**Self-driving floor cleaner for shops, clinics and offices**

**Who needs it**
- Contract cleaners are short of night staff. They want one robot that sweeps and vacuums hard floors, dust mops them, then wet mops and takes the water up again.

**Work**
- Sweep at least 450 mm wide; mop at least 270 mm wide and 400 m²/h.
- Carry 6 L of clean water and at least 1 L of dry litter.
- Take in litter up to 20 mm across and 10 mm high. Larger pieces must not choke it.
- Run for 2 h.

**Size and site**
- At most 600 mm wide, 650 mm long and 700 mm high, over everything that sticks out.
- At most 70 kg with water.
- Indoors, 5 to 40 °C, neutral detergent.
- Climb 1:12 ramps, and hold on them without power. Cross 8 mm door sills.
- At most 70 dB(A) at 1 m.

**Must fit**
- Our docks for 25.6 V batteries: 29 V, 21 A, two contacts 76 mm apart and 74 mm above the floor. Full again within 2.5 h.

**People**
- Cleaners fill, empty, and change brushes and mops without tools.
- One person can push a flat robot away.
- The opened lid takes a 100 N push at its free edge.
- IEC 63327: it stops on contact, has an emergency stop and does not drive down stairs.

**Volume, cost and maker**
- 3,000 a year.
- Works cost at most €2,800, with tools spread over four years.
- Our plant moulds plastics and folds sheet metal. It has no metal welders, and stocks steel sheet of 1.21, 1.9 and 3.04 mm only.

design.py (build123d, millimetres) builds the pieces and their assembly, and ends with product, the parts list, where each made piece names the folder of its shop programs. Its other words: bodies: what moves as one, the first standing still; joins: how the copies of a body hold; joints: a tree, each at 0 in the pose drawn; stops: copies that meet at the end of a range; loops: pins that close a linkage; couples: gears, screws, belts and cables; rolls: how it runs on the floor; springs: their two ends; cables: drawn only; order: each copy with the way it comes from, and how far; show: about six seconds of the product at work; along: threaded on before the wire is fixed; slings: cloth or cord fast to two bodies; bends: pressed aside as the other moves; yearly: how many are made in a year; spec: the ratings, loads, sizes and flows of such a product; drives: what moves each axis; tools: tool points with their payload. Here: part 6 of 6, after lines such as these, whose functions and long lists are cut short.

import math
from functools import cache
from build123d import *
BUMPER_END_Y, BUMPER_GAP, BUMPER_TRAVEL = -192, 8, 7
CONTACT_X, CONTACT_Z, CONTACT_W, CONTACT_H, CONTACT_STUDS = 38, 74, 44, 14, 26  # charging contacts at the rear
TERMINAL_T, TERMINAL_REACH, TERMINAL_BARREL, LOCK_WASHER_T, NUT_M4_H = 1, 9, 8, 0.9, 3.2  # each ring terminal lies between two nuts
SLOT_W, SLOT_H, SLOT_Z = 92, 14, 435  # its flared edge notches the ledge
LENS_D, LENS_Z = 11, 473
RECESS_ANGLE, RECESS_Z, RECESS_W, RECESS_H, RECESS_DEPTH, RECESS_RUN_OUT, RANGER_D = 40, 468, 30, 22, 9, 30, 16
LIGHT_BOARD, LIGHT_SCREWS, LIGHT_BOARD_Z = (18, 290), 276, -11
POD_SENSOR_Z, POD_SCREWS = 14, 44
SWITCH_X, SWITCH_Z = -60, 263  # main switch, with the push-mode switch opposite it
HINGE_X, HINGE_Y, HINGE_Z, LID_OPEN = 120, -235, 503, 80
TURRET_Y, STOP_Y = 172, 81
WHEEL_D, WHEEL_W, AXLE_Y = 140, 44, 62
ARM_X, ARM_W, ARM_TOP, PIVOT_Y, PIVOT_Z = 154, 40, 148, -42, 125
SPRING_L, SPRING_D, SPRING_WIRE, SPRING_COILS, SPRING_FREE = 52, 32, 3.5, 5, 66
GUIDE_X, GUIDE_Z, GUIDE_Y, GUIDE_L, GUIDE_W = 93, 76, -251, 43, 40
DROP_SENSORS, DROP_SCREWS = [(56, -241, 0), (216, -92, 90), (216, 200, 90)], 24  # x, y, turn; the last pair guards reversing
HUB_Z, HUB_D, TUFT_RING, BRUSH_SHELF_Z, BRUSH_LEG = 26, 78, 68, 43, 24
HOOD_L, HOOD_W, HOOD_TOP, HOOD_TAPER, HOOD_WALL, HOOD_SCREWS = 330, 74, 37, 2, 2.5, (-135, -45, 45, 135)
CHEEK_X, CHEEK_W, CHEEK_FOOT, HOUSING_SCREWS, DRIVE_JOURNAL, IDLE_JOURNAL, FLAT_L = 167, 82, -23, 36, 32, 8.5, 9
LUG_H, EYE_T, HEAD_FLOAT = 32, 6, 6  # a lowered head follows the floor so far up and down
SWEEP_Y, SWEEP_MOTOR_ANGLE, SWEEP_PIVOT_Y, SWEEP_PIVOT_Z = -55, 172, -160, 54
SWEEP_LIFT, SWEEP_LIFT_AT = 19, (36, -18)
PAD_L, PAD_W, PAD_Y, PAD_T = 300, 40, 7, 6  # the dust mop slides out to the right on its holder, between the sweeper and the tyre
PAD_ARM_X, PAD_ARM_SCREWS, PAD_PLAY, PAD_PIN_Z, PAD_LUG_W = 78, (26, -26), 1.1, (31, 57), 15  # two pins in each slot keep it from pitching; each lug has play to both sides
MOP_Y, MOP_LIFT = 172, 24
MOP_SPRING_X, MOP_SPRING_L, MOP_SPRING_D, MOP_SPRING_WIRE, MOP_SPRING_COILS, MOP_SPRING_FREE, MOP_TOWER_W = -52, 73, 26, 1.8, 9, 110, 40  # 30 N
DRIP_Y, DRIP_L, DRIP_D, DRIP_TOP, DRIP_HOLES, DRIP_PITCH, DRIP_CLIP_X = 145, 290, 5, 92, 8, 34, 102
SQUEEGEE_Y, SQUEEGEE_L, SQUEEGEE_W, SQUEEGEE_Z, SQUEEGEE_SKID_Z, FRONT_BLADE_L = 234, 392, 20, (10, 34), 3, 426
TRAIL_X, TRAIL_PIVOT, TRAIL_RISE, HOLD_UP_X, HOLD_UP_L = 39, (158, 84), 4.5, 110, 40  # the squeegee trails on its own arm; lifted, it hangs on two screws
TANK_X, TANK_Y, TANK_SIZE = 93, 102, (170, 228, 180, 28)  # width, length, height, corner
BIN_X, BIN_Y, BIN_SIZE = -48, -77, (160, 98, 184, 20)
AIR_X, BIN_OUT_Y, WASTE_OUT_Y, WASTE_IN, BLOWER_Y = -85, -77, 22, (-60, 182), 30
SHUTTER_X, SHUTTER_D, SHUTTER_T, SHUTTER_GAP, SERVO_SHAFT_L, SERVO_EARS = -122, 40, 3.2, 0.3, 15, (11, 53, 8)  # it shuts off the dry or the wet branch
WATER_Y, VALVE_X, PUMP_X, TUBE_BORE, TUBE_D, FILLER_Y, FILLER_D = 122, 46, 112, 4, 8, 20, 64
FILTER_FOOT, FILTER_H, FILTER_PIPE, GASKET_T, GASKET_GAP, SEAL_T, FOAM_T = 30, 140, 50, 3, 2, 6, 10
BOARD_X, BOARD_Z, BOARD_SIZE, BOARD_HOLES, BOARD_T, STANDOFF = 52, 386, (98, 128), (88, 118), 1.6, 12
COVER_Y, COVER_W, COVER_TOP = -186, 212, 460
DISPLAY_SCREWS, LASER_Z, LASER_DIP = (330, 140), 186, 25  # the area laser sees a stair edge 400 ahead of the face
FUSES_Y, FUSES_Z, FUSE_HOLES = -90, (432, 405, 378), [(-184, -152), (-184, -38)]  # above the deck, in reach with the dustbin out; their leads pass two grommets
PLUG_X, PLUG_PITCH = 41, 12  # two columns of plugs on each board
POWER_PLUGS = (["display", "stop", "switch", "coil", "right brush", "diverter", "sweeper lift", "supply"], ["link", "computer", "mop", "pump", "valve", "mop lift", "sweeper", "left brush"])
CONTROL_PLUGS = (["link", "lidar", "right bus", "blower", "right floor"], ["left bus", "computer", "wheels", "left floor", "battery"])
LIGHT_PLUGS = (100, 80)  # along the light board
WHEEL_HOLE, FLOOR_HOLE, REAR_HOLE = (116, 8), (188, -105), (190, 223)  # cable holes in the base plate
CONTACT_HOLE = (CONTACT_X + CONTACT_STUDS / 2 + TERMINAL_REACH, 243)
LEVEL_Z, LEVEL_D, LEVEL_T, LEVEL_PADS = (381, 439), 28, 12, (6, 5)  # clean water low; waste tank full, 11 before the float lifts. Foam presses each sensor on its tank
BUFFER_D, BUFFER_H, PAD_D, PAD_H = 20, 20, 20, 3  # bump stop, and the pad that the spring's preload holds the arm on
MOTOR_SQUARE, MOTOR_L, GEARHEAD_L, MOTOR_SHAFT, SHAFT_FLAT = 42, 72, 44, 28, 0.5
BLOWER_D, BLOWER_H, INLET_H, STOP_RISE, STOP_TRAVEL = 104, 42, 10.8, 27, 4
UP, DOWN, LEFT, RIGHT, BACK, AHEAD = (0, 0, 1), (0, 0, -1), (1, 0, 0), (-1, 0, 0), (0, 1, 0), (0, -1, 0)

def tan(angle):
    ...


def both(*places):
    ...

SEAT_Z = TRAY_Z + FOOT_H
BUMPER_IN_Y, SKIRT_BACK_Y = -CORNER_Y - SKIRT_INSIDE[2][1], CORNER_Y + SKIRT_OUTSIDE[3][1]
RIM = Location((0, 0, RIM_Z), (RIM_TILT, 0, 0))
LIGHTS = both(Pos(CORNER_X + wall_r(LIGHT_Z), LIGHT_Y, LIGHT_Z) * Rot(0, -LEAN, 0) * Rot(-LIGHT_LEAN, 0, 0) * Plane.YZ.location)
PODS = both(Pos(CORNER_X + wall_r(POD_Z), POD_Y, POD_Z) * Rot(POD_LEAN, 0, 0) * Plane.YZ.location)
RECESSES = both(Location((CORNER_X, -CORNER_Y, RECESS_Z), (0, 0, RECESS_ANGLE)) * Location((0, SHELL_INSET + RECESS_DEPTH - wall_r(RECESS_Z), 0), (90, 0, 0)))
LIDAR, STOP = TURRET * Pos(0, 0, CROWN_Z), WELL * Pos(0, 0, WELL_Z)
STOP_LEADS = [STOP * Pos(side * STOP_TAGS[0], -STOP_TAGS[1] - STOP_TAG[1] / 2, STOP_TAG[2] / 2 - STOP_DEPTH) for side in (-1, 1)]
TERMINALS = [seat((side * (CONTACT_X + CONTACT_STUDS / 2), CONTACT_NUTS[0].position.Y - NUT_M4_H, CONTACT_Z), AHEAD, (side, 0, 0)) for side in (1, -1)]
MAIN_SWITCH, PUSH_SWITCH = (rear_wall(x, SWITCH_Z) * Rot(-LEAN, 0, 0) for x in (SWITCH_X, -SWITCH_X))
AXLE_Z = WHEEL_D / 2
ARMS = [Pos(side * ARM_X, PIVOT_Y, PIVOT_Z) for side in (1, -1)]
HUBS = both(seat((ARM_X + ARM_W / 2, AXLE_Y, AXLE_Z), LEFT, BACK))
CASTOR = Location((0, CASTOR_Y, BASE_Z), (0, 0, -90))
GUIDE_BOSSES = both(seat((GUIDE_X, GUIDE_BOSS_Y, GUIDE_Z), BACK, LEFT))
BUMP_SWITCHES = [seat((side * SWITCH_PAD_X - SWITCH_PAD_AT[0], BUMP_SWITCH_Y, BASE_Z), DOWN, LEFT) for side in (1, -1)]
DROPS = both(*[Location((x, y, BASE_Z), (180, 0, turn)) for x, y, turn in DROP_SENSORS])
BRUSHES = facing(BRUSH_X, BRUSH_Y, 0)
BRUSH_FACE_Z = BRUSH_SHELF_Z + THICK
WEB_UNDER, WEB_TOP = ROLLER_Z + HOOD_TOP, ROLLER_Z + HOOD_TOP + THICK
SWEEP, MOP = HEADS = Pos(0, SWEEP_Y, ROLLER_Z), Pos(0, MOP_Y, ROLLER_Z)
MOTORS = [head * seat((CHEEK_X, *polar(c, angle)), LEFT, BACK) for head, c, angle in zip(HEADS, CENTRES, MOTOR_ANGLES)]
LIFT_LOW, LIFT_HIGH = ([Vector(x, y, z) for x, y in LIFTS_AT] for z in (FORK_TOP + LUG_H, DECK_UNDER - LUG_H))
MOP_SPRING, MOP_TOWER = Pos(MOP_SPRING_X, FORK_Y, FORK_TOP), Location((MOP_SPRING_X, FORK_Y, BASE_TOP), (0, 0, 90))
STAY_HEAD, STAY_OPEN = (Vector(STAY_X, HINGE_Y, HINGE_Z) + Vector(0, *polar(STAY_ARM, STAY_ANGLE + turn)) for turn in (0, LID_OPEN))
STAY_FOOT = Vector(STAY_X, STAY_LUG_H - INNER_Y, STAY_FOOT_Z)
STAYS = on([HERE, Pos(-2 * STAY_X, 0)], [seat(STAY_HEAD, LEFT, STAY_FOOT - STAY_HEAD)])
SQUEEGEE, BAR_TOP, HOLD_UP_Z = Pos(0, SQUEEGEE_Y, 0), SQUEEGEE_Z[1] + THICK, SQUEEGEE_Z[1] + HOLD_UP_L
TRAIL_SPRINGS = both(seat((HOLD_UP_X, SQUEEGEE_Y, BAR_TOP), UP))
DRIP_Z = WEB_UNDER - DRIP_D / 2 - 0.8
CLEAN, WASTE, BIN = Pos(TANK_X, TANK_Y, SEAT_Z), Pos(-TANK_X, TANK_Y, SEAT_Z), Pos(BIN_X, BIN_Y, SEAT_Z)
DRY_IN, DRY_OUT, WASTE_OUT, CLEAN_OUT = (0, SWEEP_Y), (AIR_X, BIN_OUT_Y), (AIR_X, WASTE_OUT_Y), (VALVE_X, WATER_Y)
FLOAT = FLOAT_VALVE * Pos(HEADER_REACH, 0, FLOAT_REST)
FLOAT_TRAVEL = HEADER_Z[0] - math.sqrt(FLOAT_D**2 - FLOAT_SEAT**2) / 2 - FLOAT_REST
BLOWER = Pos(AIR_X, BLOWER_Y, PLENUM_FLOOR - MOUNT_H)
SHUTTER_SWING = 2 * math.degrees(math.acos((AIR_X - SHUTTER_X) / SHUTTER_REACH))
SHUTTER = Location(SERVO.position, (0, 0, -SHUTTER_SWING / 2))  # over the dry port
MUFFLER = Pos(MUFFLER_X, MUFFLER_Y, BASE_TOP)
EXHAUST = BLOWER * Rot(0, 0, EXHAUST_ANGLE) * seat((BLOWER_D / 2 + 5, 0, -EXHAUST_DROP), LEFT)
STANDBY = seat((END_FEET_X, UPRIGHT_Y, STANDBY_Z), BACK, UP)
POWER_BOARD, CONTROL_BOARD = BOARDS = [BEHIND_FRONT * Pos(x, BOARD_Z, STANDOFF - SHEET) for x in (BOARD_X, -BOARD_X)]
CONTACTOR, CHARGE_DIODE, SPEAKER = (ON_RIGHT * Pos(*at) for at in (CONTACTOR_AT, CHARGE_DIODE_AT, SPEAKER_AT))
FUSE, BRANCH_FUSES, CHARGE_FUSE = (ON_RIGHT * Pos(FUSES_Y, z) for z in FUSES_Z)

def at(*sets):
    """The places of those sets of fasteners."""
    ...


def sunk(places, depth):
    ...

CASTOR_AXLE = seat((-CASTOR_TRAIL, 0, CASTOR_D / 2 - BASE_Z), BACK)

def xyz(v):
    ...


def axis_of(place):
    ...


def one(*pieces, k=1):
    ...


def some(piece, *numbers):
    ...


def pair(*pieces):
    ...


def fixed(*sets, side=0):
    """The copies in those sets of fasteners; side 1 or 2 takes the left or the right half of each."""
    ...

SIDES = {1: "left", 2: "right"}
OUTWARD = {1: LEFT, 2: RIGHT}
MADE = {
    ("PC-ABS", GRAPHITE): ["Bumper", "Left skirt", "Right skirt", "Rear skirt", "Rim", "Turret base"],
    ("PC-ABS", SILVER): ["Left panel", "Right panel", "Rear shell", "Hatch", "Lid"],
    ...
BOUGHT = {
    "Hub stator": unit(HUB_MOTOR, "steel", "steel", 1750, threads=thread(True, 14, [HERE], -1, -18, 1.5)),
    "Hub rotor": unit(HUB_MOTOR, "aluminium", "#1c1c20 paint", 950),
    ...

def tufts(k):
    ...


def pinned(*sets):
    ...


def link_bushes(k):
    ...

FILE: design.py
CUFFS = [*some("Large cuff", 1, 2, 3), "Small cuff-1"]
BELT_DRIVES = {1: one("Small pulley", "Large pulley", "Timing belt"), 2: [*pair("Mop pulley"), "Mop belt-1"]}  # on the motor, on the roller, and their belt
BODIES = {"frame": one("Base plate")}
JOINS = []
for k, side in SIDES.items():
    head, rings, (driver, follower, belt) = ("sweeper", "mop")[k - 1], (2 * k - 1, 2 * k), BELT_DRIVES[k]
    BODIES |= {
        f"{side} arm": one(f"{side.title()} arm") + one("Hub stator", k=k) + fixed("axle washers", "axle nuts", "arm bushes", "arm buffers", side=k),
        f"{side} wheel": one("Hub rotor", "Tyre", k=k),
        f"{side} brush": one("Brush motor shaft", "Brush hub", k=k) + tufts(k) + fixed("hub magnets", side=k),
        f"{side} stay tube": one("Gas spring tube", k=k),
        f"{side} stay rod": one("Gas spring rod", k=k),
        head: one(f"{head.title()} carrier", f"{head.title()} hood", f"{head.title()} motor", f"{head.title()} guard") + some("Bearing housing", *rings) + some("Outer ring", *rings) + [belt, f"End plate-{k}"]
        + fixed(f"{head} hood", f"{head} housings", f"{head} motor") + fixed("guards", "end plates", "pilots", side=k),
        f"{head} roller": one(("Brush roller", "Mop roller")[k - 1]) + one("Drive stub", "Idle stub", k=k) + [follower, *fixed("roller set screws", side=k)] + some("Inner ring", *rings),
        f"{head} motor": one(f"{head.title()} motor shaft") + [driver, *fixed(f"{head} set screw")],
    }
    JOINS += [[bush, f"{side.title()} arm-1", "press"] for bush in fixed("arm bushes", side=k)]
    JOINS += [[tuft, f"Brush hub-{k}", "glue"] for tuft in tufts(k)] + [[stud, f"Charging contact-{k}", "press"] for stud in fixed("contact studs", side=k)]
    JOINS += [[*fixed("hub magnets", side=k), f"{base}-{k}", how] for base, how in (("Brush hub", "glue"), ("Brush motor shaft", "magnet"))]
    JOINS += [[f"Inner ring-{rings[0]}", f"Drive stub-{k}", "press"], [f"Inner ring-{rings[1]}", f"Idle stub-{k}", "press"]]
    JOINS += [[f"{piece}-{k}", f"{side.title()} panel-1", "glue"] for piece in ("Pod", "Light lens")]
    JOINS += [[magnet, base, how] for magnet in fixed("magnets", side=k) for base, how in ((f"{side.title()} skirt-1", "glue"), ("Base plate-1", "magnet"))]
    JOINS += [[f"{('Thick', 'Thin')[k - 1]} sensor pad-1", other, "glue"] for other in ("Rear upright-1", f"Level sensor-{k}")]
    # The brass inserts are melted in
    JOINS += [[insert, ("Waste tank-1", "Dustbin-1")[k - 1], "press"] for insert in fixed(("waste inserts", "bin inserts")[k - 1])] + [[*fixed("squeegee inserts", side=k), "Squeegee-1", "press"]]
    JOINS += [[f"{piece}-{k}", f"{base}-1", how] for piece, base, how in (("Ultrasonic sensor", "Front shell", "glue"), ("Droop pad", "Base plate", "glue"), ("Switch pad", "Bumper", "glue"), ("Insert", "Bumper", "press"), ("P-clip", "Drip bar", "clamp"))]
BODIES["sweeper"] += one("Front flap", "Rear lip", "Dust mop arm") + pair("Flap strip") + ["Lift lug-2"]
BODIES["sweeper"] += fixed("sweeper pins bushes", "flaps", "flap nuts", "pad arm", "sweeper lug", "pad pins bushes") + pinned("sweeper rod pin", "pad pins")
BODIES["dust mop"] = one("Dust mop plate", "Pad holder", "Dust mop") + pair("Pad lug") + fixed("dust mop")
BODIES["mop"] += one("Motor bracket", "Lift lug", "Drip bar", "End cap", "Squeegee bracket") + pair("P-clip") + ["Link fork-2"]
BODIES["mop"] += fixed("lower fork", "fork buffer", "motor bracket", "lift lug", "drip clips", "trail bracket", "trail pins bushes") + pinned("lower link pins", "rod pin")
BODIES["mop roller"] += one("Mop sleeve")
BODIES["squeegee"] = one("Squeegee arm", "Squeegee bar", "Squeegee", "Front blade", "Rear blade") + pair("Blade strip") + ["Wet port-2", "O-ring-3"]
BODIES["squeegee"] += pinned("trail pins") + fixed("squeegee port", "hold-ups", "hold-up nuts", "jam nuts", "squeegee", "squeegee inserts", "blades", "sleeves", "blade nuts")
BODIES |= {f"link {k}": [f"Link-{k}", *link_bushes(k)] for k in range(1, 5)}
BODIES |= {
    "castor fork": one("Castor fork"), "castor wheel": one("Castor wheel"), "actuator case": one("Actuator case"), "actuator rod": one("Actuator rod"),
    "sweeper actuator case": one("Sweeper actuator case"), "sweeper actuator rod": one("Sweeper actuator rod"),
    "shutter": one("Shutter", "Flap servo shaft") + fixed("shutter"), "float": one("Float ball"),
    "bumper": one("Bumper") + pair("Switch pad") + fixed("inserts", "guide rods"), "impeller": one("Impeller"),
    "lid": one("Lid", "Rail", "Turret base", "Turret neck", "Cap dish", "Cap dome", "Lid yoke", "Lidar", "Stop body", "Stop nut", "Stop contacts") + fixed("rail", "turret", "turret nuts", "lidar", "yoke") + pinned("hinge pins", "stay head pins"),
    "lidar rotor": one("Lidar rotor"), "stop head": one("Stop head"),
}
JOINS += [[bush, f"Link-{k}", "press"] for k in range(1, 5) for bush in link_bushes(k)]
JOINS += [[copy, f"{base}-1", "press"] for name, base in (
    ("sweeper pins bushes", "Sweeper carrier"), ("pad pins bushes", "Dust mop arm"), ("trail pins bushes", "Squeegee bracket"), ("hinge pins bushes", "Hinge bracket"), ("standoffs", "Front upright")) for copy in fixed(name)]
JOINS += [[cuff, "Tank tray-1", "glue"] for cuff in CUFFS]
# Fascia and dust mop hang on reclosable tape, and pull off for the screws behind them and for washing
# The dry and wet hoses' lower cuffs and the drip tube's end are pushed onto their spigots like the upper ones
JOINS += [[f"{a}-1", f"{b}-1", how] for a, b, how in (
    ("Trim band", "Front shell", "glue"), ("Fascia", "Front shell", "glue"), ("Display window", "Front shell", "glue"), ("Turret neck", "Turret base", "glue"), ("Cap dish", "Turret neck", "glue"), ("Cap dome", "Cap dish", "glue"),
    ("Main switch", "Rear shell", "snap"), ("Push-mode switch", "Rear shell", "snap"), ("Battery plug", "Battery", "press"), ("Pad holder", "Dust mop plate", "snap"), ("Dust mop", "Pad holder", "glue"),
    ("End cap", "Drip bar", "press"), ("Deck mat", "Deck", "glue"), ("Blower seal", "Blower", "glue"),
    ("Clean tank top", "Clean tank", "weld"), ("Tank plug", "Clean tank", "snap"), ("Tank socket", "Tank tray", "snap"), ("Filler cap", "Clean tank top", "press"),
    ("Tank tray", "Deck mat", "glue"), ("Drain tube", "Tank tray", "press"), ("Clean tank", "Tank tray", "rests"), ("Waste tank", "Tank tray", "rests"), ("Dustbin", "Tank tray", "rests"), ("Filter", "Dustbin", "press"),
    ("Waste gasket", "Waste tank top", "glue"), ("Tub gasket", "Tub lid", "glue"), ("Float valve", "Waste tank", "press"), ("Inlet elbow", "Waste tank", "press"),
    ("Dry hose", "Dry port", "press"), ("Wet hose", "Wet port", "press"), ("Exhaust hose", "Blower", "press"), ("Exhaust hose", "Muffler", "press"),
    ("Supply tube", "Solenoid valve", "press"), ("Supply tube", "Tank socket", "press"), ("Link tube", "Solenoid valve", "press"), ("Link tube", "Pump", "press"), ("Drip tube", "Pump", "press"))]
JOINS += [[clip, f"{name} hose-1", "clamp"] for name, clips in (("Dry", one("Hose clip 38")), ("Exhaust", some("Hose clip 38", 2, 3)), ("Wet", one("Hose clip 28"))) for clip in clips]


def joint(name, kind, on, at, axis, span=None, moves=None, **more):
    return {"name": name, "type": kind, "on": on, "moves": moves or name, "at": xyz(at), "axis": xyz(axis), **({"range": [round(end, 2) for end in span]} if span else {}), **more}


def loop(first, second, at):
    return {"between": [first, second], "at": xyz(at), "axis": LEFT}


def drive(name, fixed_part, moving_part, rated, peak, speed, brake=False):
    return {"joint": name, "by": [fixed_part, moving_part], "rated": rated, "peak": peak, "speed": speed, "brake": brake}


BUMP = math.degrees((SPRING_L - 2 * BUFFER_H) / (AXLE_Y + BUFFER_D / 2 - PIVOT_Y))
TRAIL_DROOP = -math.degrees((HOLD_UP_Z - WEB_TOP) / (SQUEEGEE_Y + 3 - TRAIL_PIVOT[0]))
PAD_FLOAT = HEAD_FLOAT + 0.1
STAY_FEET = both(Pos(STAY_FOOT))
UPPER_PINS, LOWER_PINS = at("upper link pins"), at("lower link pins")
JOINTS, STOPS, SPRINGS, DRIVES, COUPLES = [], [], [], [], []
for k, side in SIDES.items():
    head, arm, seat_low, guide = ("sweeper", "mop")[k - 1], f"{side} arm", at("arm buffers")[k - 1], GUIDE_BOSSES[k - 1].position
    JOINTS += [joint(arm, "hinge", "frame", ARMS[k - 1], LEFT, (0, BUMP)), joint(f"{side} wheel", "hinge", arm, HUBS[k - 1], LEFT), joint(f"{side} brush", "hinge", "frame", BRUSHES[k - 1] * Pos(0, 0, HUB_Z), UP)]
    STOPS += [{"joint": arm, "at": round(BUMP, 2), "between": fixed("arm buffers", "tower buffers", side=k)}, {"joint": arm, "at": 0, "between": [f"{side.title()} arm-1", f"Droop pad-{k}"]}]
    SPRINGS += [{"copy": f"Wheel spring-{k}", "from": [arm, xyz(seat_low)], "to": ["frame", xyz(seat_low * Pos(0, 0, SPRING_L))]},
                {"copy": f"Bumper spring-{k}", "from": ["bumper", [guide.X, BUMPER_IN_Y, GUIDE_Z]], "to": ["frame", [guide.X, GUIDE_Y, GUIDE_Z]]},
                {"copy": f"Squeegee spring-{k}", "from": ["squeegee", xyz(TRAIL_SPRINGS[k - 1])], "to": ["mop", xyz(TRAIL_SPRINGS[k - 1] * Pos(0, 0, WEB_UNDER - BAR_TOP))]}]
    DRIVES += [drive(f"{side} wheel", *one("Hub stator", "Hub rotor", k=k), 6, 13, 660, True), drive(f"{side} brush", *one("Brush motor", "Brush motor shaft", k=k), 0.35, 1, 600)]
    COUPLES += [{"follows": f"{head} roller", "drive": f"{head} motor", "between": BELT_DRIVES[k][1::-1], "belt": BELT_DRIVES[k][2]}]
JOINTS += [
    joint("castor swivel", "hinge", "frame", CASTOR, UP, moves="castor fork"), joint("castor wheel", "hinge", "castor fork", CASTOR * CASTOR_AXLE, LEFT),
    joint("sweeper float", "hinge", "frame", (0, SWEEP_PIVOT_Y, SWEEP_PIVOT_Z), LEFT, moves="sweeper"),
    joint("sweeper actuator swing", "hinge", "frame", LIFT_HIGH[1], LEFT, moves="sweeper actuator case"),
    joint("sweeper lift", "slide", "sweeper actuator case", LIFT_LOW[1], UP, (-HEAD_FLOAT, SWEEP_LIFT), "sweeper actuator rod"),
    joint("dust mop float", "slide", "sweeper", (0, PAD_Y, sum(PAD_PIN_Z) / 2), UP, (-PAD_FLOAT, PAD_FLOAT), "dust mop", holds_by="load", after={"sweeper lift": HEAD_FLOAT}),
    *[joint(f"link {k + 1}", "hinge", "frame", pin, LEFT) for k, pin in enumerate(UPPER_PINS)],
    joint("mop level", "hinge", "link 1", LOWER_PINS[0], LEFT, moves="mop"),
    joint("actuator swing", "hinge", "frame", LIFT_HIGH[0], LEFT, moves="actuator case"),
    joint("mop lift", "slide", "actuator case", LIFT_LOW[0], UP, (-HEAD_FLOAT, MOP_LIFT), "actuator rod"),
    joint("squeegee float", "hinge", "mop", (0, *TRAIL_PIVOT), LEFT, (TRAIL_DROOP, TRAIL_RISE), "squeegee", holds_by="load", after={"mop lift": HEAD_FLOAT}),
    *[joint(f"{head} {part}", "hinge", head, place, LEFT) for head, roller, motor in zip(("sweeper", "mop"), HEADS, MOTORS) for part, place in (("roller", roller), ("motor", motor))],
    joint("bumper", "slide", "frame", (0, GUIDE_Y, GUIDE_Z), BACK, (0, BUMPER_TRAVEL)),
    joint("blower", "hinge", "frame", BLOWER, UP, moves="impeller"),
    joint("diverter", "hinge", "frame", SHUTTER, UP, (0, SHUTTER_SWING), "shutter"),
    joint("float", "slide", "frame", FLOAT, UP, (0, FLOAT_TRAVEL), holds_by="load"),
    joint("lid", "hinge", "frame", (0, HINGE_Y, HINGE_Z), LEFT, (0, LID_OPEN), holds_by=one("Gas spring tube", "Gas spring rod")),
    *[joint(f"{side} stay swing", "hinge", "frame", foot, LEFT, moves=f"{side} stay rod") for side, foot in zip(SIDES.values(), STAY_FEET)],
    *[joint(f"{side} stay stroke", "slide", f"{side} stay rod", stay, (STAY_HEAD - STAY_FOOT).normalized(), moves=f"{side} stay tube") for side, stay in zip(SIDES.values(), STAYS)],
    joint("lidar", "hinge", "lid", LIDAR, UP, moves="lidar rotor"),
    joint("stop button", "slide", "lid", STOP * Pos(0, 0, STOP_RISE), DOWN, (0, STOP_TRAVEL), "stop head", holds_by=one("Stop head", "Stop body")),
]
SPRINGS += [{"copy": "Mop spring-1", "from": ["mop", xyz(MOP_SPRING)], "to": ["frame", xyz(MOP_SPRING * Pos(0, 0, MOP_SPRING_L))]}]
# Each actuator's pin runs in its lift lug's slot: below 0 it goes on alone, and the head floats on the floor
LOOPS = [loop(f"link {k}", "mop", LOWER_PINS[k - 1]) for k in (2, 3, 4)]
LOOPS += [loop("actuator rod", "mop", LIFT_LOW[0]), loop("sweeper actuator rod", "sweeper", LIFT_LOW[1])]
LOOPS += [loop(f"{side} stay tube", "lid", stay) for side, stay in zip(SIDES.values(), STAYS)]
STOPS += [{"joint": "dust mop float", "at": way * PAD_FLOAT, "between": ["Pad lug-1", pin]} for way, pin in zip((1, -1), fixed("pad pins"))]
STOPS += [{"joint": "float", "at": round(end, 2), "between": one("Float ball", "Float valve")} for end in (0, FLOAT_TRAVEL)]
STOPS += [
    {"joint": "squeegee float", "at": round(TRAIL_DROOP, 2), "between": [fixed("hold-ups")[0], "Mop carrier-1"]}, {"joint": "squeegee float", "at": TRAIL_RISE, "between": [fixed("hold-up nuts")[0], "Mop carrier-1"]},
    {"joint": "bumper", "at": 0, "between": one("Guide rod", "Bumper guide")}, {"joint": "bumper", "at": BUMPER_TRAVEL, "between": one("Bumper", "Bumper guide")},
    {"joint": "lid", "at": 0, "between": one("Lid", "Rim")}, *[{"joint": "lid", "at": LID_OPEN, "between": one("Gas spring tube", "Gas spring rod", k=k)} for k in SIDES],
]
DRIVES += [
    drive("sweeper motor", *one("Sweeper motor", "Sweeper motor shaft"), 0.18, 0.5, 18000), drive("mop motor", *one("Mop motor", "Mop motor shaft"), 1.6, 2.5, 1800),  # its driver limits the peak, to spare the gearhead's bearings
    drive("mop lift", *one("Actuator case", "Actuator rod"), 200, 300, 10, True),  # its brake is a self-locking screw
    drive("sweeper lift", *one("Sweeper actuator case", "Sweeper actuator rod"), 200, 300, 10, True), drive("diverter", *one("Flap servo", "Flap servo shaft"), 1, 1.5, 60),
    drive("blower", *one("Blower", "Impeller"), 0.08, 0.12, 180000), drive("lidar", *one("Lidar", "Lidar rotor"), 0.002, 0.005, 3600),
]


def put(copies, way=UP, travel=60):
    return [{"put": [copies] if isinstance(copies, str) else copies, "from": xyz(way), "travel": travel}]


def fit(*sets, side=0, travel=20):
    """Fasteners go in along their own axes, and clips from the side."""
    steps = []
    for name in sets:
        ways = {}
        for copy, place in zip(fixed(name), at(name)):
            if copy in fixed(name, side=side):
                ways.setdefault(tuple(xyz(-Plane(place).x_dir) if name.endswith("clips") and "Clip" in copy else axis_of(place)), []).append(copy)
        steps += [step for way, copies in ways.items() for step in put(copies, way, travel)]
    return steps


def thread_in(name, back, *moves):
    """Fasteners in tight places, one by one: backed out so far, and then these moves, with x outward."""
    return [{"put": [copy], "path": [xyz(Plane(place).z_dir * back), *[[x * math.copysign(1, place.position.X), y, z] for x, y, z in moves]]} for copy, place in zip(fixed(name), at(name))]


def group(name, *steps):
    return [{"group": name, "steps": [step for part in steps for step in part]}]


def stack(copies, way=UP, travel=60):
    return [step for copy in copies for step in put(copy, way, travel)]


def head_steps(k, head, roller):
    """Hood, roller, end plate, stub shafts and bearings go into a carrier; then its motor, both pulleys together in their belt, and the guard."""
    steps = fit("pilots", side=k) + put(f"@{head} hood" if k == 1 else "Mop hood-1", DOWN, 100) + fit(f"{head} hood") + put(roller, RIGHT, 360) + put(f"End plate-{k}", RIGHT) + fit("end plates", side=k)
    for n, stub, way in ((2 * k - 1, "Drive stub", LEFT), (2 * k, "Idle stub", RIGHT)):
        steps += put(f"{stub}-{k}", way) + put(one("Inner ring", "Outer ring", k=n), way, 40) + put(f"Bearing housing-{n}", way, 40)
    steps += fit(f"{head} housings") + put(one(f"{head.title()} motor", f"{head.title()} motor shaft"), RIGHT, 40) + fit(f"{head} motor")
    driver, follower, belt = BELT_DRIVES[k]
    steps += group(f"{head} belt", put([driver, follower]), [{"put": [belt], "in_place": "wound"}]) + put(f"@{head} belt", LEFT, 35)
    return steps + fit(f"{head} set screw", travel=15) + fit("roller set screws", side=k, travel=15) + put(f"{head.title()} guard-1", LEFT) + fit("guards", side=k, travel=45)


def each_side(steps):
    return [step for k, side in SIDES.items() for step in steps(k, side.title(), OUTWARD[k])]


RIM_UP, RIM_BACK = Plane(RIM).z_dir, Plane(RIM).y_dir
ORDER = [
    *put("Base plate-1"), *fit("grommets"), *put(one("Castor plate", "Castor fork", "Castor wheel"), DOWN), *fit("castor"),
    *put(pair("Pivot bracket")), *fit("pivot brackets"), *put(pair("Droop pad")),
    *each_side(lambda k, side, out: [
        *group(f"{side} arm", put(f"{side} arm-1"), fit("arm bushes", "arm buffers", side=k)), *put(f"@{side} arm", UP, 110), *put(f"Pivot pin-{k}", out), *fit("pivot clips", side=k),
        *put(one("Hub stator", "Hub rotor", "Tyre", k=k), out, 80), *fit("axle washers", "axle nuts", side=k), *put(f"Wheel spring-{k}"),
        *group(f"{side} tower", put(f"Spring tower-{k}"), fit("tower buffers", side=k)), *put(f"@{side} tower", UP, 110),
        *put(f"Bumper guide-{k}", DOWN),
        *group(f"{side} brush drive", put(f"Brush bracket-{k}"), put(one("Brush motor", "Brush motor shaft", k=k)), fit("brush motors", side=k)), *put(f"@{side} brush drive", DOWN),
        *put(one("Bumper switch", "Switch lever", k=k), DOWN)]),
    *put(some("Drop sensor", *range(1, len(DROPS) + 1)), DOWN), *put(pair("Sweeper hanger"), DOWN), *put("Link fork-1", DOWN),
    *fit("towers", "guides", "brush brackets", "bumper switches", "drop sensors", "hangers", "upper fork"),
    *group("squeegee", put("Squeegee-1"), fit("squeegee inserts"), put(fixed("sleeves"), DOWN), stack(["Front blade-1", "Blade strip-1"], AHEAD), stack(["Rear blade-1", "Blade strip-2"], BACK), fit("blades", "blade nuts", travel=40)),
    *group("squeegee bracket", put("Squeegee bracket-1"), fit("trail pins bushes")), *group("squeegee port", put("Wet port-2"), put("O-ring-3", DOWN)),
    *group("mop head", put("Mop carrier-1"), put("Motor bracket-1"), fit("motor bracket"), put("Link fork-2", UP, 70), fit("lower fork", "fork buffer"), put("Lift lug-1"), fit("lift lug"),
           put("Drip bar-1", DOWN), put("End cap-1", RIGHT), [{"put": pair("P-clip"), "in_place": "opened"}], fit("drip clips"), head_steps(2, "mop", one("Mop roller", "Mop sleeve")),
           put("@squeegee bracket"), fit("trail bracket"), put("Squeegee arm-1", UP, 70), fit("trail pins", "trail pins clips"), fit("hold-ups", "hold-up nuts", "jam nuts", travel=45), put(pair("Squeegee spring"), DOWN), put("Squeegee bar-1", DOWN),
           put("@squeegee port"), fit("squeegee port"), put("@squeegee", DOWN), fit("squeegee")),
    *put("@mop head", DOWN, 130),
    *[step for k in range(1, 5) for step in group(f"link {k}", put(f"Link-{k}"), put(link_bushes(k), OUTWARD[2 - (k - 1) // 2], 20)) + put(f"@link {k}", OUTWARD[1 + (k - 1) // 2], 8)],
    *fit("upper link pins", "upper link pins clips", "lower link pins", "lower link pins clips"),
    *group("sweeper hood", put("Sweeper hood-1"), stack(["Front flap-1", "Flap strip-1"], AHEAD), stack(["Rear lip-1", "Flap strip-2"], BACK), fit("flaps", "flap nuts")),
    *group("dust mop", put("Dust mop plate-1"), put(pair("Pad lug")), fit("dust mop")),
    *group("dust mop arm", put("Dust mop arm-1"), fit("pad pins bushes"), put("Lift lug-2"), fit("sweeper lug"), put("@dust mop", DOWN), fit("pad pins", "pad pins clips")),
    *group("sweeper", put("Sweeper carrier-1"), fit("sweeper pins bushes"), head_steps(1, "sweeper", one("Brush roller")), put("@dust mop arm", BACK), fit("pad arm")),
    *put("@sweeper", DOWN, 130), *fit("sweeper pins", "sweeper pins clips"),
    *put(one("Actuator case", "Actuator rod")), *put(one("Sweeper actuator case", "Sweeper actuator rod")), *fit("rod pin", "rod pin clips", "sweeper rod pin", "sweeper rod pin clips"),
    *put("Mop spring-1", UP, 90), *group("mop tower", put("Mop tower-1"), fit("mop tower buffer")), *put("@mop tower"), *fit("mop tower"),
    *group("water unit", put("Solenoid valve-1"), put("Link tube-1", LEFT), put("Pump-1", LEFT)), *put("@water unit"), *fit("valve", "pump"), *put(one("Supply tube", "Drip tube")),
    *group("muffler", put("Muffler-1"), stack(some("Muffler foam", 6, 5, 4, 3, 2, 1), DOWN)), *put("@muffler"), *fit("muffler"),
    *fit("battery studs"), *put(one("Dry hose", "Wet hose"), UP, 120),
    *put(one("Hose clip 38", "Hose clip 28")),
    *put("Rear upright-1"), *fit("rear feet"), *put("Standby battery-1", BACK), *fit("standby"),
    *group("blower", put(one("Blower", "Impeller")), put(some("Blower mount", 1, 2, 3)), put("Blower seal-1")),
    *group("suction unit", put("Plenum-1"), put("Shaft O-ring-1", DOWN), put(one("Flap servo", "Flap servo shaft"), DOWN), fit("servo"), put("Shutter-1"), fit("shutter"), put("@blower", DOWN), fit("mounts"), put("Plenum gasket-1")),
    *group("deck", put("Deck-1"), fit("deck grommets"), put("@suction unit", DOWN), fit("plenum"), put("Exhaust hose-1", axis_of(EXHAUST), 30), [{"put": some("Hose clip 38", 2, 3), "in_place": "opened"}],
           *[group(f"{name} port", put(f"{name} port-1"), put(ring)) + put(f"@{name} port", DOWN) for name, ring in zip(("Dry", "Wet"), pair("O-ring"))],
           put(pair("Eye lug"), DOWN), put(one("Computer", "Deck mat")), fit("ports", "actuator lug", "computer"), put("Tank tray-1"), put([*CUFFS, "Tank socket-1"], UP, 80), put("Drain tube-1", DOWN)),
    *put("@deck", UP, 420), *fit("deck rear", "case pins", "case pins clips"), *put(one("Thick sensor pad", "Thin sensor pad"), AHEAD), *put(pair("Level sensor"), AHEAD),
    *group("left side", put("Left upright-1"), put("Wheel driver-1", RIGHT), fit("driver")), {"put": ["@left side"], "path": [[0, 0, 18], [80, 0, 0]]},
    *group("right side", put("Right upright-1"), put(one("Contactor", "Fuse holder", "Branch fuses", "Charge fuse", "Charge diode", "Speaker"), LEFT), fit("contactor", "fuse", "charge units", "speaker")), {"put": ["@right side"], "path": [[0, 0, 18], [-80, 0, 0]]},
    *group("front", put("Front upright-1"), put(fixed("standoffs"), AHEAD), put(one("Depth camera", "Camera"), AHEAD), fit("cameras"), put(pair("Stay lug"), BACK), fit("stay lugs"),
           put(one("Power board", "Control board"), BACK), fit("boards"), put("Hinge bracket-1"), fit("hinge bracket", "hinge pins bushes")),
    *put("@front", AHEAD, 80), *fit("side feet", "front feet", "deck sides", "deck front"),
    *put("Battery-1", AHEAD, 220), *fit("battery"), {"put": ["Battery plug-1"], "path": [[-54, 0, 0], [0, -90, 0]]},
    *group("cross bar", put("Cross bar-1"), put("Area laser-1", AHEAD), fit("laser")), *put("@cross bar", AHEAD), *put("Display-1", AHEAD), *fit("cross bar", "display"),
    {"put": ["Board cover-1"], "path": [[0, 22, 0], [0, 0, 220]]}, *fit("cover"), *[{"put": one("Gas spring tube", "Gas spring rod", k=k), "path": [[0, 45, 0], [0, 0, 200]]} for k in SIDES], *fit("stay foot pins", "stay foot pins clips"),
    *each_side(lambda k, side, out: [
        *group(f"{side} pod", put(f"Pod-{k}"), put(f"Wall sensor-{k}", OUTWARD[3 - k]), fit("pod sensors", side=k)),
        *group(f"{side} panel", put(f"{side} panel-1"), put(f"@{side} pod", OUTWARD[3 - k]), stack(one("Light lens", "Light board", k=k), OUTWARD[3 - k]), fit("light boards", side=k)), *put(f"@{side} panel", out, 80)]),

    *fit("panels", "panel feet"), *put("Rear shell-1", BACK), *put(one("Main switch", "Push-mode switch"), axis_of(MAIN_SWITCH), 40), *put("Hatch-1", BACK), *fit("rear shell", "rear shell feet", "hatch"),
    *put("Rim-1", RIM_UP), *fit("rim", "hinge ears"),
    *group("clean tank top", stack(["Clean tank top-1", "Handle-3"]), fit("tank handle")),
    *group("clean tank", put("Clean tank-1"), put("Tank plug-1", UP, 220), put("@clean tank top"), put("Filler cap-1")), *put("@clean tank", UP, 240),
    *group("waste tank", put("Waste tank-1"), fit("waste inserts")), *put("@waste tank", UP, 240), *put(one("Float valve", "Float ball"), UP, 90), *put("Inlet elbow-1"),
    *group("dustbin", put("Dustbin-1"), fit("bin inserts"), put("Filter-1", UP, 200)), *put("@dustbin", UP, 240),
    *group("waste lid", stack(one("Waste tank top", "Handle")), fit("waste handle"), put("Waste gasket-1", DOWN)), *put("@waste lid"), *fit("waste lid"),
    *group("bin lid", stack(["Tub lid-1", "Handle-2"]), fit("bin handle"), put("Tub gasket-1", DOWN)), *put("@bin lid"), *fit("bin lid"),
    *group("turret", put("Turret base-1"), fit("turret"), put(one("Stop body", "Stop head")), stack(one("Stop nut", "Stop contacts"), DOWN), stack(one("Turret neck", "Cap dish", "Cap dome"))),
    *group("lid", put("Lid-1"), put(one("Lidar", "Lidar rotor")), put("@turret", UP, 80), put("Rail-1"), fit("lidar", "turret nuts", "rail"), put("Lid yoke-1", DOWN), fit("yoke")),
    {"put": ["@lid"], "path": [xyz(RIM_BACK * 17), xyz(RIM_UP * 120)]},
    *thread_in("hinge pins", 15, (0, 0, -30), (0, -60, 0)), *thread_in("stay head pins", 20, (0, -80, 0)), *fit("hinge pins clips", "stay head pins clips"),
    *group("face", put("Front shell-1"), [step for k in SIDES for step in put(f"Ultrasonic sensor-{k}", axis_of(RECESSES[k - 1]), 30)]),
    *put("@face", -RIM_BACK, 300), *fit("front shell", travel=40), *stack(one("Trim band", "Fascia", "Display window"), AHEAD, 100),
    *group("rear skirt", put("Rear skirt-1"), each_side(lambda k, side, out: group(f"{side} contact", put(f"Charging contact-{k}"), put(fixed("contact studs", side=k), BACK)) + put(f"@{side} contact", BACK)), fit("contact nuts", "terminals", "lock washers", "terminal nuts")),
    *put("@rear skirt", BACK), *fit("rear skirt", "side skirts"),
    *each_side(lambda k, side, out: group(f"{side} skirt", put(f"{side} skirt-1"), fit("magnets", side=k)) + put(f"@{side} skirt", out)),
    *group("bumper", put("Bumper-1"), fit("inserts"), put(pair("Bumper spring", "Switch pad"), BACK)), *put("@bumper", AHEAD, 100), *thread_in("guide rods", 62, (-15, 0, 0), (0, 0, -100)),
    *each_side(lambda k, side, out: group(f"{side} brush", put(f"Brush hub-{k}"), put(tufts(k), DOWN, 20), fit("hub magnets", side=k)) + put(f"@{side} brush", DOWN, 30)),
    *group("pad", put("Pad holder-1"), put("Dust mop-1", DOWN)), *put("@pad", RIGHT, 420),
]


# Supply rails, and what hangs on them. The battery's own board guards its cells, counts their charge and tells the control board
# by CAN how full they are and that the dock is charging; the main switch's second pole turns its output off.
#   Charging, 29 V, 21 A: contacts, ideal diode (they are dead off the dock), 30 A fuse, and on through the battery's 50 A fuse.
#   Battery, 25.6 V, 50 A fuse: contactor, and through the 5 A branch fuse the power board's main switch, computer and both converters.
#     The computer feeds the cameras and the area laser by USB, and the speaker.
#   Motor bus, 25.6 V, 50 A peak, from the contactor. The power board precharges it, and reads it to find welded contacts.
#     One contact of the stop button lies in the contactor's coil, the other, on its own cable, in the wheel driver's enable input;
#     either stops the wheels and lets their spring-applied brakes close. The pump rests, and the mop roller with it, from 0.3 m before
#     a turn of under 450 radius, so that the squeegee has taken up the water.
#     wheel driver, 2 x 12 A peak: both hub motors, with brake, Hall sensors and encoder in the motor's cable; CAN from the control board
#     blower, 13 A: own driver; speed and tacho from the control board
#     power board, through the 15 A branch fuse: sweeper and mop motors (2.7 A, 7 A peak for the sweeper and 4.2 A for the mop, one at a time; own drivers, 7.5 A fuses, 10 A plugs),
#     two side brush motors, pump, valve and flap servo (each with a resettable 0.5 A fuse), two lift actuators (0.6 A, H-bridges with a current limit)
#   Standby battery, 24 V, 2 A fuse, kept full from the motor bus: the push-mode switch lays it on the wheel driver's brake release input
#     (2 x 0.3 A, an hour), and its second pole opens the enable loop. So a stopped, switched-off or flat robot is wheeled away by its body.
#   12 V, 1 A, from the power board: display.
#   5 V, 2 A, from the power board: control board, lidar, and on each side a four-core bus (ultrasonic sensor, light board, wall
#     sensor, level sensor) and a floor plug (three drop sensors, bumper switch).
# Cables with a d of 4 or less have all the cores of their load; red and black ones of 5 or 6 are single, 6 and 10 mm2.
# They end in keyed plugs or ring terminals, and are tied to the frame beside these


def cable(d, *stops, colour="black"):
    """A cable round these corners; a name among them is the body that carries the corners after it."""
    corners, body = [], "frame"
    for stop in stops:
        if isinstance(stop, str):
            body = stop
        else:
            corners.append((body, Vector(xyz(stop))))
    ways = [(b - a).normalized() for (_, a), (_, b) in zip(corners, corners[1:])]
    through = [[corners[0][0], xyz(corners[0][1]), xyz(ways[0])]]
    for (body, corner), before, after in zip(corners[1:], ways, ways[1:]):
        reach = 3.6 * d * tan(before.get_angle(after) / 2)
        through += [[body, xyz(corner - before * reach), xyz(before)], [body, xyz(corner + after * reach), xyz(after)]]
    return {"d": d, "finish": f"{colour} rubber", "through": [*through, [corners[-1][0], xyz(corners[-1][1]), xyz(ways[-1])]]}


def plug_at(plugs, name):
    """Where a plug stands on its board."""
    column = 0 if name in plugs[0] else 1
    return (PLUG_X, -PLUG_X)[column], 50 - column * 3 - plugs[column].index(name) * PLUG_PITCH


def leaving(board, plugs, name):
    """From a plug out to the plane in which the cables run under the board cover."""
    pad = (board * Pos(*plug_at(plugs, name), BOARD_T)).position
    return [tuple(pad), (pad.X, COVER_Y - 7, pad.Z)]


def power(name):
    return leaving(POWER_BOARD, POWER_PLUGS, name)


def control(name):
    return leaving(CONTROL_BOARD, CONTROL_PLUGS, name)


def riser(start, x, y, z):
    """On from there, and down a lane in a front corner of the deck."""
    return [*start, (math.copysign(150, x), *start[-1][1:]), (x, y, start[-1][2]), (x, y, z)]


def through_hinge(x, z):
    """Along the right gooseneck to the hinge's axis, where the cable only twists, and down to a board."""
    return [(x, -140, 540), (x, -197, 528), (x, -192, 497), (x, -215, 466), (x, HINGE_Y, HINGE_Z), "frame", (x - 26, HINGE_Y, HINGE_Z), (x - 14, COVER_Y - 7, HINGE_Z - 12), (x - 14, COVER_Y - 7, z)]


def side_cables(k, side):
    s, light, pod, ranger = 3 - 2 * k, sunk(LIGHTS, BOARD_T - LIGHT_BOARD_Z)[k - 1], sunk(PODS, BOARD_T - POD_SENSOR_Z)[k - 1], sunk(RECESSES, 14)[k - 1]
    m = lambda *points: [(s * x, y, z) for x, y, z in points]
    (pad_in, pad_out), bus, floor, level = [(light * Pos(0, v)).position for v in LIGHT_PLUGS], control(f"{side} bus"), control(f"{side} floor"), LEVEL_Z[k - 1]
    drop_x, drop_y, _ = DROP_SENSORS[0]
    down = lambda lane, x, y: [*riser(floor, s * lane, -209, 135), *m((x, y, 135), (x, y, 92))]
    return [
        cable(2.5, *bus, *m((150, bus[1][1], bus[1][2]), (160, -193, RECESS_Z - 3)), ranger * Pos(0, -3)),
        cable(2.5, ranger * Pos(0, 3), ranger * Pos(0, 3, -18), *m((195, -160, pad_in.Z), (195, pad_in.Y, pad_in.Z)), pad_in),
        cable(2.5, pad_out, *m((195, pad_out.Y, pad_out.Z), (195, 128, 408), (222, 138, 408), (222, 158, 408)), pod * Pos(0, 6)),
        cable(2.5, pod * Pos(0, -6), pod * Pos(0, -6, -24), *m((215, 200, 396), (175, 221, level), (TANK_X + LEVEL_D / 2, 221, level))),
        cable(2.5, *down(192, 191, -101), *m((209.5, -92, 92))),
        cable(2.5, *down(196, 186, -102), *m((140, -115, 90), (139, -224, 91)), BUMP_SWITCHES[k - 1] * Pos(0.8, -9.3, 3.2)),
        cable(2.5, *down(200, 184, -107), *m((156, -122, 92), (156, -172, 92), (drop_x, -180, 92), (drop_x, drop_y + 6.5, 92))),
        cable(2.5, *riser(floor, s * 202, -203, SIDE_LANE_Z), *m((202, -150, SIDE_LANE_Z), (202, 195, SIDE_LANE_Z), (*REAR_HOLE, 230), (*REAR_HOLE, 88), (209.5, DROP_SENSORS[2][1], 92))),
        cable(3, *riser(power(f"{side} brush"), s * 186, -203, 200), (s * 186, -212, BRUSH_FACE_Z + 54.8)),
    ]


def hub_lead(s):
    x, y = WHEEL_HOLE
    return [(s * x, y, 128), (s * x, y, AXLE_Z), f"{SIDES[1 if s > 0 else 2]} arm", (s * (x - 2), AXLE_Y, AXLE_Z), (s * (ARM_X + 8), AXLE_Y, AXLE_Z)]


def from_contact(k, z):
    """From a charging contact's ring terminal up through the base plate."""
    barrel = (TERMINALS[k - 1] * Pos(TERMINAL_REACH, 0, TERMINAL_BARREL)).position
    return [barrel, (barrel.X, CONTACT_HOLE[1], CONTACT_Z), (barrel.X, CONTACT_HOLE[1], z)]


def end_of(unit, way, reach=0):
    """At one end of a fuse holder or the diode, or so far beyond it."""
    return unit * Pos(way * (25 + reach), 0, 11)


def through_deck(hole, aside, z0, z1):
    """Through one of the grommets by the fuses, so far aside from its middle."""
    x, y = FUSE_HOLES[hole]
    return [(x, y + aside, z0), (x, y + aside, z1)]


STUD_IN, STUD_OUT, UNDER_DECK, SIDE_LANE_Z = (-155, -130), (-155, -150), 294, 281
CABLES = [
    cable(6, (-147, -180, 261), *through_deck(0, -3.5, 261, FUSES_Z[0]), end_of(FUSE, -1), colour="red"),
    cable(6, end_of(FUSE, 1), *through_deck(1, 3, FUSES_Z[0], 274), (-155, -90, 250), (*STUD_IN, 234.5), colour="red"),
    cable(5, (*STUD_OUT, 234.5), (*STUD_OUT, 284), (155, -135, 284), (155, -135, 240), (178, -135, 240), colour="red"),
    cable(5, (-141, -176, 269), (-141, -176, 291), (155, -145, 284), (155, -145, 240), (178, -145, 240)),
    cable(5, (*STUD_OUT, 225.5), (*STUD_OUT, 180), (-145, -55, 180), (-90, -55, 185), (-90, BLOWER_Y - 34.6, 185), colour="red"),
    cable(5, (-147, -178, 257), (-168, -178, 257), (-168, -178, 172), (-145, -62, 172), (-80, -62, 185), (-80, BLOWER_Y - 34.6, 185)),
    cable(5, *from_contact(2, 170), (-197, 170, 170), (-197, 30, 162), end_of(CHARGE_DIODE, 1), colour="red"),
    cable(5, end_of(CHARGE_DIODE, -1), end_of(CHARGE_DIODE, -1, 28), (-192, -103, 262), *through_deck(0, 3.5, 286, FUSES_Z[2]), end_of(CHARGE_FUSE, -1), colour="red"),
    cable(5, end_of(CHARGE_FUSE, 1), end_of(CHARGE_FUSE, 1, 38), end_of(FUSE, 1, 38), end_of(FUSE, 1), colour="red"),
    cable(5, *from_contact(1, 155), (30, 205, 155), (-150, 205, 155), (-180, 150, 177), (-180, -165, 177), (-141, -178, 190), (-141, -178, 253)),
    cable(4, FUSE * Pos(20, 0, 22), FUSE * Pos(20, 0, 40), BRANCH_FUSES * Pos(20, -5, 40), BRANCH_FUSES * Pos(20, -5, 22), colour="red"),
    cable(4, (-153, -146, 233), (-152, -132, 256), *through_deck(1, -3.5, 282, FUSES_Z[1]), end_of(BRANCH_FUSES, 1), colour="red"),
    cable(4, *power("supply"), (-150, *power("supply")[1][1:]), (-170, -150, FUSES_Z[1]), end_of(BRANCH_FUSES, -1), colour="red"),
    cable(4, *riser(power("supply"), -184, -196, 263), (-147, -196, 263)),
    cable(3, *riser(control("battery"), -191, -188, 266), (-147, -188, 266)),
    cable(2.5, (-147, -174, 266), (-180, -165, 278), (-180, 160, 278), (-120, 210, 263), (SWITCH_X + 6, 210, 263), MAIN_SWITCH * Pos(-6, 0, -27)),
    cable(3, *riser(power("coil"), -198, -188, 230), (-190, -160, 230)),
    cable(3, *riser(power("switch"), -198, -196, 284), (-185, -150, 284), (-185, 160, 284), (-120, 215, 263), (SWITCH_X - 6, 215, 263), MAIN_SWITCH * Pos(6, 0, -27)),
    cable(3, STANDBY * Pos(15, -23, 11), (90, 243, 230), (90, 212, 230), (6 - SWITCH_X, 212, SWITCH_Z), PUSH_SWITCH * Pos(-6, 0, -27)),
    cable(3, PUSH_SWITCH * Pos(6, 0, -27), (-6 - SWITCH_X, 205, SWITCH_Z), (185, 160, 284), (185, -18, 284), (193, -18, 250), (193, -41, 250)),
    cable(3, "lid", STOP_LEADS[0], (-4.4, 40, 532), (-30, 14, 552), (-144, 14, 552), *through_hinge(-144, power("stop")[0][2]), *power("stop")[::-1]),
    cable(3, "lid", STOP_LEADS[1], (4.4, 40, 532), (-24, 10, 552), (-140, 10, 552), *through_hinge(-140, 340), *riser([(-120, COVER_Y - 7, 340)], 205, -188, 240)[1:], (195, -159, 240)),
    cable(3, "lid", LIDAR * Pos(0, -15), (0, TURRET_Y - 15, 548), (-26, 125, 544), (-26, 60, 544), (-70, 18, 552), (-148, 18, 552), *through_hinge(-148, control("lidar")[0][2]), *control("lidar")[::-1]),
    cable(6, (193, -41, 200), (193, -12, 200), (WHEEL_HOLE[0], -8, 185), *hub_lead(1)),
    cable(6, (193, -41, 215), (193, -16, 215), (95, -16, 215), (70, WHEEL_HOLE[1], 158), (-WHEEL_HOLE[0], WHEEL_HOLE[1], 158), *hub_lead(-1)[1:]),
    cable(3, *riser(control("wheels"), 198, -188, 250), (195, -159, 250)),
    cable(3, *riser(control("blower"), -205, -196, 143), (-140, -170, 160), (-140, -70, 165), (-85, -70, 178), (-85, BLOWER_Y - 35, 178)),
    cable(4, *riser(power("sweeper"), 184, -188, 150), (191, -109, 150), (191, -109, 84), (60, -112, 84), "sweeper", MOTORS[0] * Pos(0, 0, -MOTOR_L - 35), MOTORS[0] * Pos(0, 0, -MOTOR_L)),
    cable(4, *riser(power("mop"), 191, -188, UNDER_DECK), (162, -150, UNDER_DECK), (162, MOP_Y, UNDER_DECK), (162, MOP_Y, 200), "mop", (70, MOP_Y, 170), MOTORS[1] * Pos(0, MOTOR_SQUARE / 2, 70 - CHEEK_X)),
    cable(3, *riser(power("pump"), 184, -196, UNDER_DECK), (156, -150, UNDER_DECK), (156, 85, UNDER_DECK), (PUMP_X, 85, 240), (PUMP_X, 85, 155), (PUMP_X, WATER_Y - 13.5, 155)),
    cable(3, *riser(power("valve"), 191, -196, UNDER_DECK), (150, -150, UNDER_DECK), (150, 60, UNDER_DECK), (75, WATER_Y, UNDER_DECK), (75, WATER_Y, 140), (VALVE_X + 10, WATER_Y, 140)),
    cable(3, *riser(power("mop lift"), 198, -196, UNDER_DECK), (144, -150, UNDER_DECK), (144, 50, UNDER_DECK), (80, 106, 252), "actuator case", (40, 108, 252), (13.5, 108, 252)),
    cable(3, *riser(power("sweeper lift"), 205, -188, UNDER_DECK), (138, -150, UNDER_DECK), (138, -60, UNDER_DECK), (110, -13, 252), "sweeper actuator case", (76, -13, 252), (SWEEP_LIFT_AT[0] + 13.5, -13, 252)),
    cable(3, *riser(power("diverter"), -205, -188, UNDER_DECK), (-160, -150, UNDER_DECK), (-160, -45, 268), (SHUTTER_X - 11, -45, 268)),
    cable(3, *power("link"), *control("link")[::-1]),
    cable(4, *power("computer"), (168, COVER_Y - 7, power("computer")[0][2]), (168, -165, 325), (168, -140, 325)),
    cable(3, *control("computer"), (160, COVER_Y - 7, control("computer")[0][2]), (160, -165, 335), (160, -140, 335)),
    cable(3, *power("display"), (-143, COVER_Y - 7, power("display")[0][2]), (-143, -215, 414), (-143, -240, 414), (-143, -240, 399)),
    cable(3, (150, -140, 340), (150, -165, 340), (150, -180, 414), (150, -240, 414), (150, -240, 399)),
    cable(3, (141, -140, 340), (141, -165, 340), (141, -180, 408), (141, -239, 408), (100, -239, SLOT_Z), (45, -239, SLOT_Z)),
    cable(3, (145, -140, 330), (145, -170, 330), (145, -180, 420), (145, -243, 420), (75, -241, 455), (40, -237, LENS_Z), (14, -237, LENS_Z)),
    cable(3, (175, -130, 335), (192, -130, 335), (192, -175, 335), (205, -203, 335), (205, -203, 198), (184, -241, 198), (60, -243, 198), (25, -243, LASER_Z)),
    cable(3, (175, -120, 325), (198, -120, 325), (205, -196, 325), (205, -196, 283), (150, -112, 283), (-160, -112, 283), (-160, -60, 240), (-186, -60, 240)),
    *[lead for k, side in SIDES.items() for lead in side_cables(k, side)],
]


def turning(dry, wet):
    turns = {"left brush": -1.5 * dry, "right brush": 1.5 * dry, "sweeper motor": 6 * dry, "mop motor": 1.5 * wet, "blower": 5 * (dry + wet), "lidar": 2 * (dry + wet)}
    return {name: 360 * count for name, count in turns.items()}


SWEEPING = {"sweeper lift": 0, "dust mop float": 0, "mop lift": MOP_LIFT, "squeegee float": round(TRAIL_DROOP, 2), "diverter": round(SHUTTER_SWING, 2)}
MOPPING = {"sweeper lift": SWEEP_LIFT, "dust mop float": -HEAD_FLOAT, "mop lift": 0, "squeegee float": 0, "diverter": 0}
DRY_AIR, WET_AIR = ({"diverter": mode["diverter"]} for mode in (SWEEPING, MOPPING))
product = {
    "name": "Commercial floor cleaning robot",
    "yearly": 3000,
    "pieces": {name: {"folder": name.lower().replace(" ", "_"), "material": material, "finish": finish} for (material, finish), names in MADE.items() for name in names} | BOUGHT,
    "bodies": BODIES, "joins": JOINS, "joints": JOINTS, "stops": STOPS, "loops": LOOPS, "couples": COUPLES, "springs": SPRINGS, "drives": DRIVES,
    "slings": [["Dry hose-1", "frame", "sweeper"], ["Wet hose-1", "frame", "squeegee"], ["Drip tube-1", "frame", "mop"]],  # hoses that bend and stretch with the heads
    "bends": [one("Switch pad", part, k=k) for k in SIDES for part in ("Switch lever", "Bumper switch")],  # the lever gives way first, then the foam
    "rolls": {"along": AHEAD, "wheels": [["left wheel", "Tyre-1"], ["right wheel", "Tyre-2"], ["castor wheel", "Castor wheel-1"]]},
    "tools": [{"on": "Clean tank-1", "at": xyz(CLEAN * Pos(0, 0, TANK_SIZE[2] / 2)), "payload_kg": 6}],
    "cables": CABLES,
    "order": ORDER,
    "show": [
        {"move": SWEEPING, "seconds": 0.7},
        {"light": True, "seconds": 0.3},
        {"move": {"roll": 400, **turning(2, 0)}, "seconds": 1.6, "steady": True},
        {"move": MOPPING, "seconds": 0.7},
        {"move": {"roll": 800, **turning(2, 2)}, "seconds": 1.6, "steady": True},
        {"move": {"lid": LID_OPEN}, "seconds": 1},
        {"move": {"lid": 0}, "seconds": 0.8},
    ],
    "spec": {"grams": 50000, "volts": 25.6, "run_hours": 2, "loads": [{"joint": "lid", "newtons": 100}], "flows": [
        {"of": "air", "in": xyz(SWEEP * Pos(0, 0, HOOD_TOP)), "out": xyz(BIN * Pos(0, 0, BIN_SIZE[2] / 2)), "bore": 20},
        {"of": "air", "in": [*DRY_OUT, SEAT_Z + 2 * FILTER_PIPE], "out": xyz(MUFFLER * Pos(0, 0, 10)), "open": DRY_AIR, "shut": WET_AIR, "bore": 12},
        {"of": "air", "in": xyz(SQUEEGEE * Pos(0, 0, SQUEEGEE_Z[1])), "out": xyz(MUFFLER * Pos(0, 0, 10)), "open": WET_AIR, "shut": DRY_AIR, "bore": 12},
        {"of": "water", "in": xyz(CLEAN * Pos(0, 0, 20)), "out": [0, DRIP_Y, round(DRIP_Z, 2)], "bore": 2}]},
}
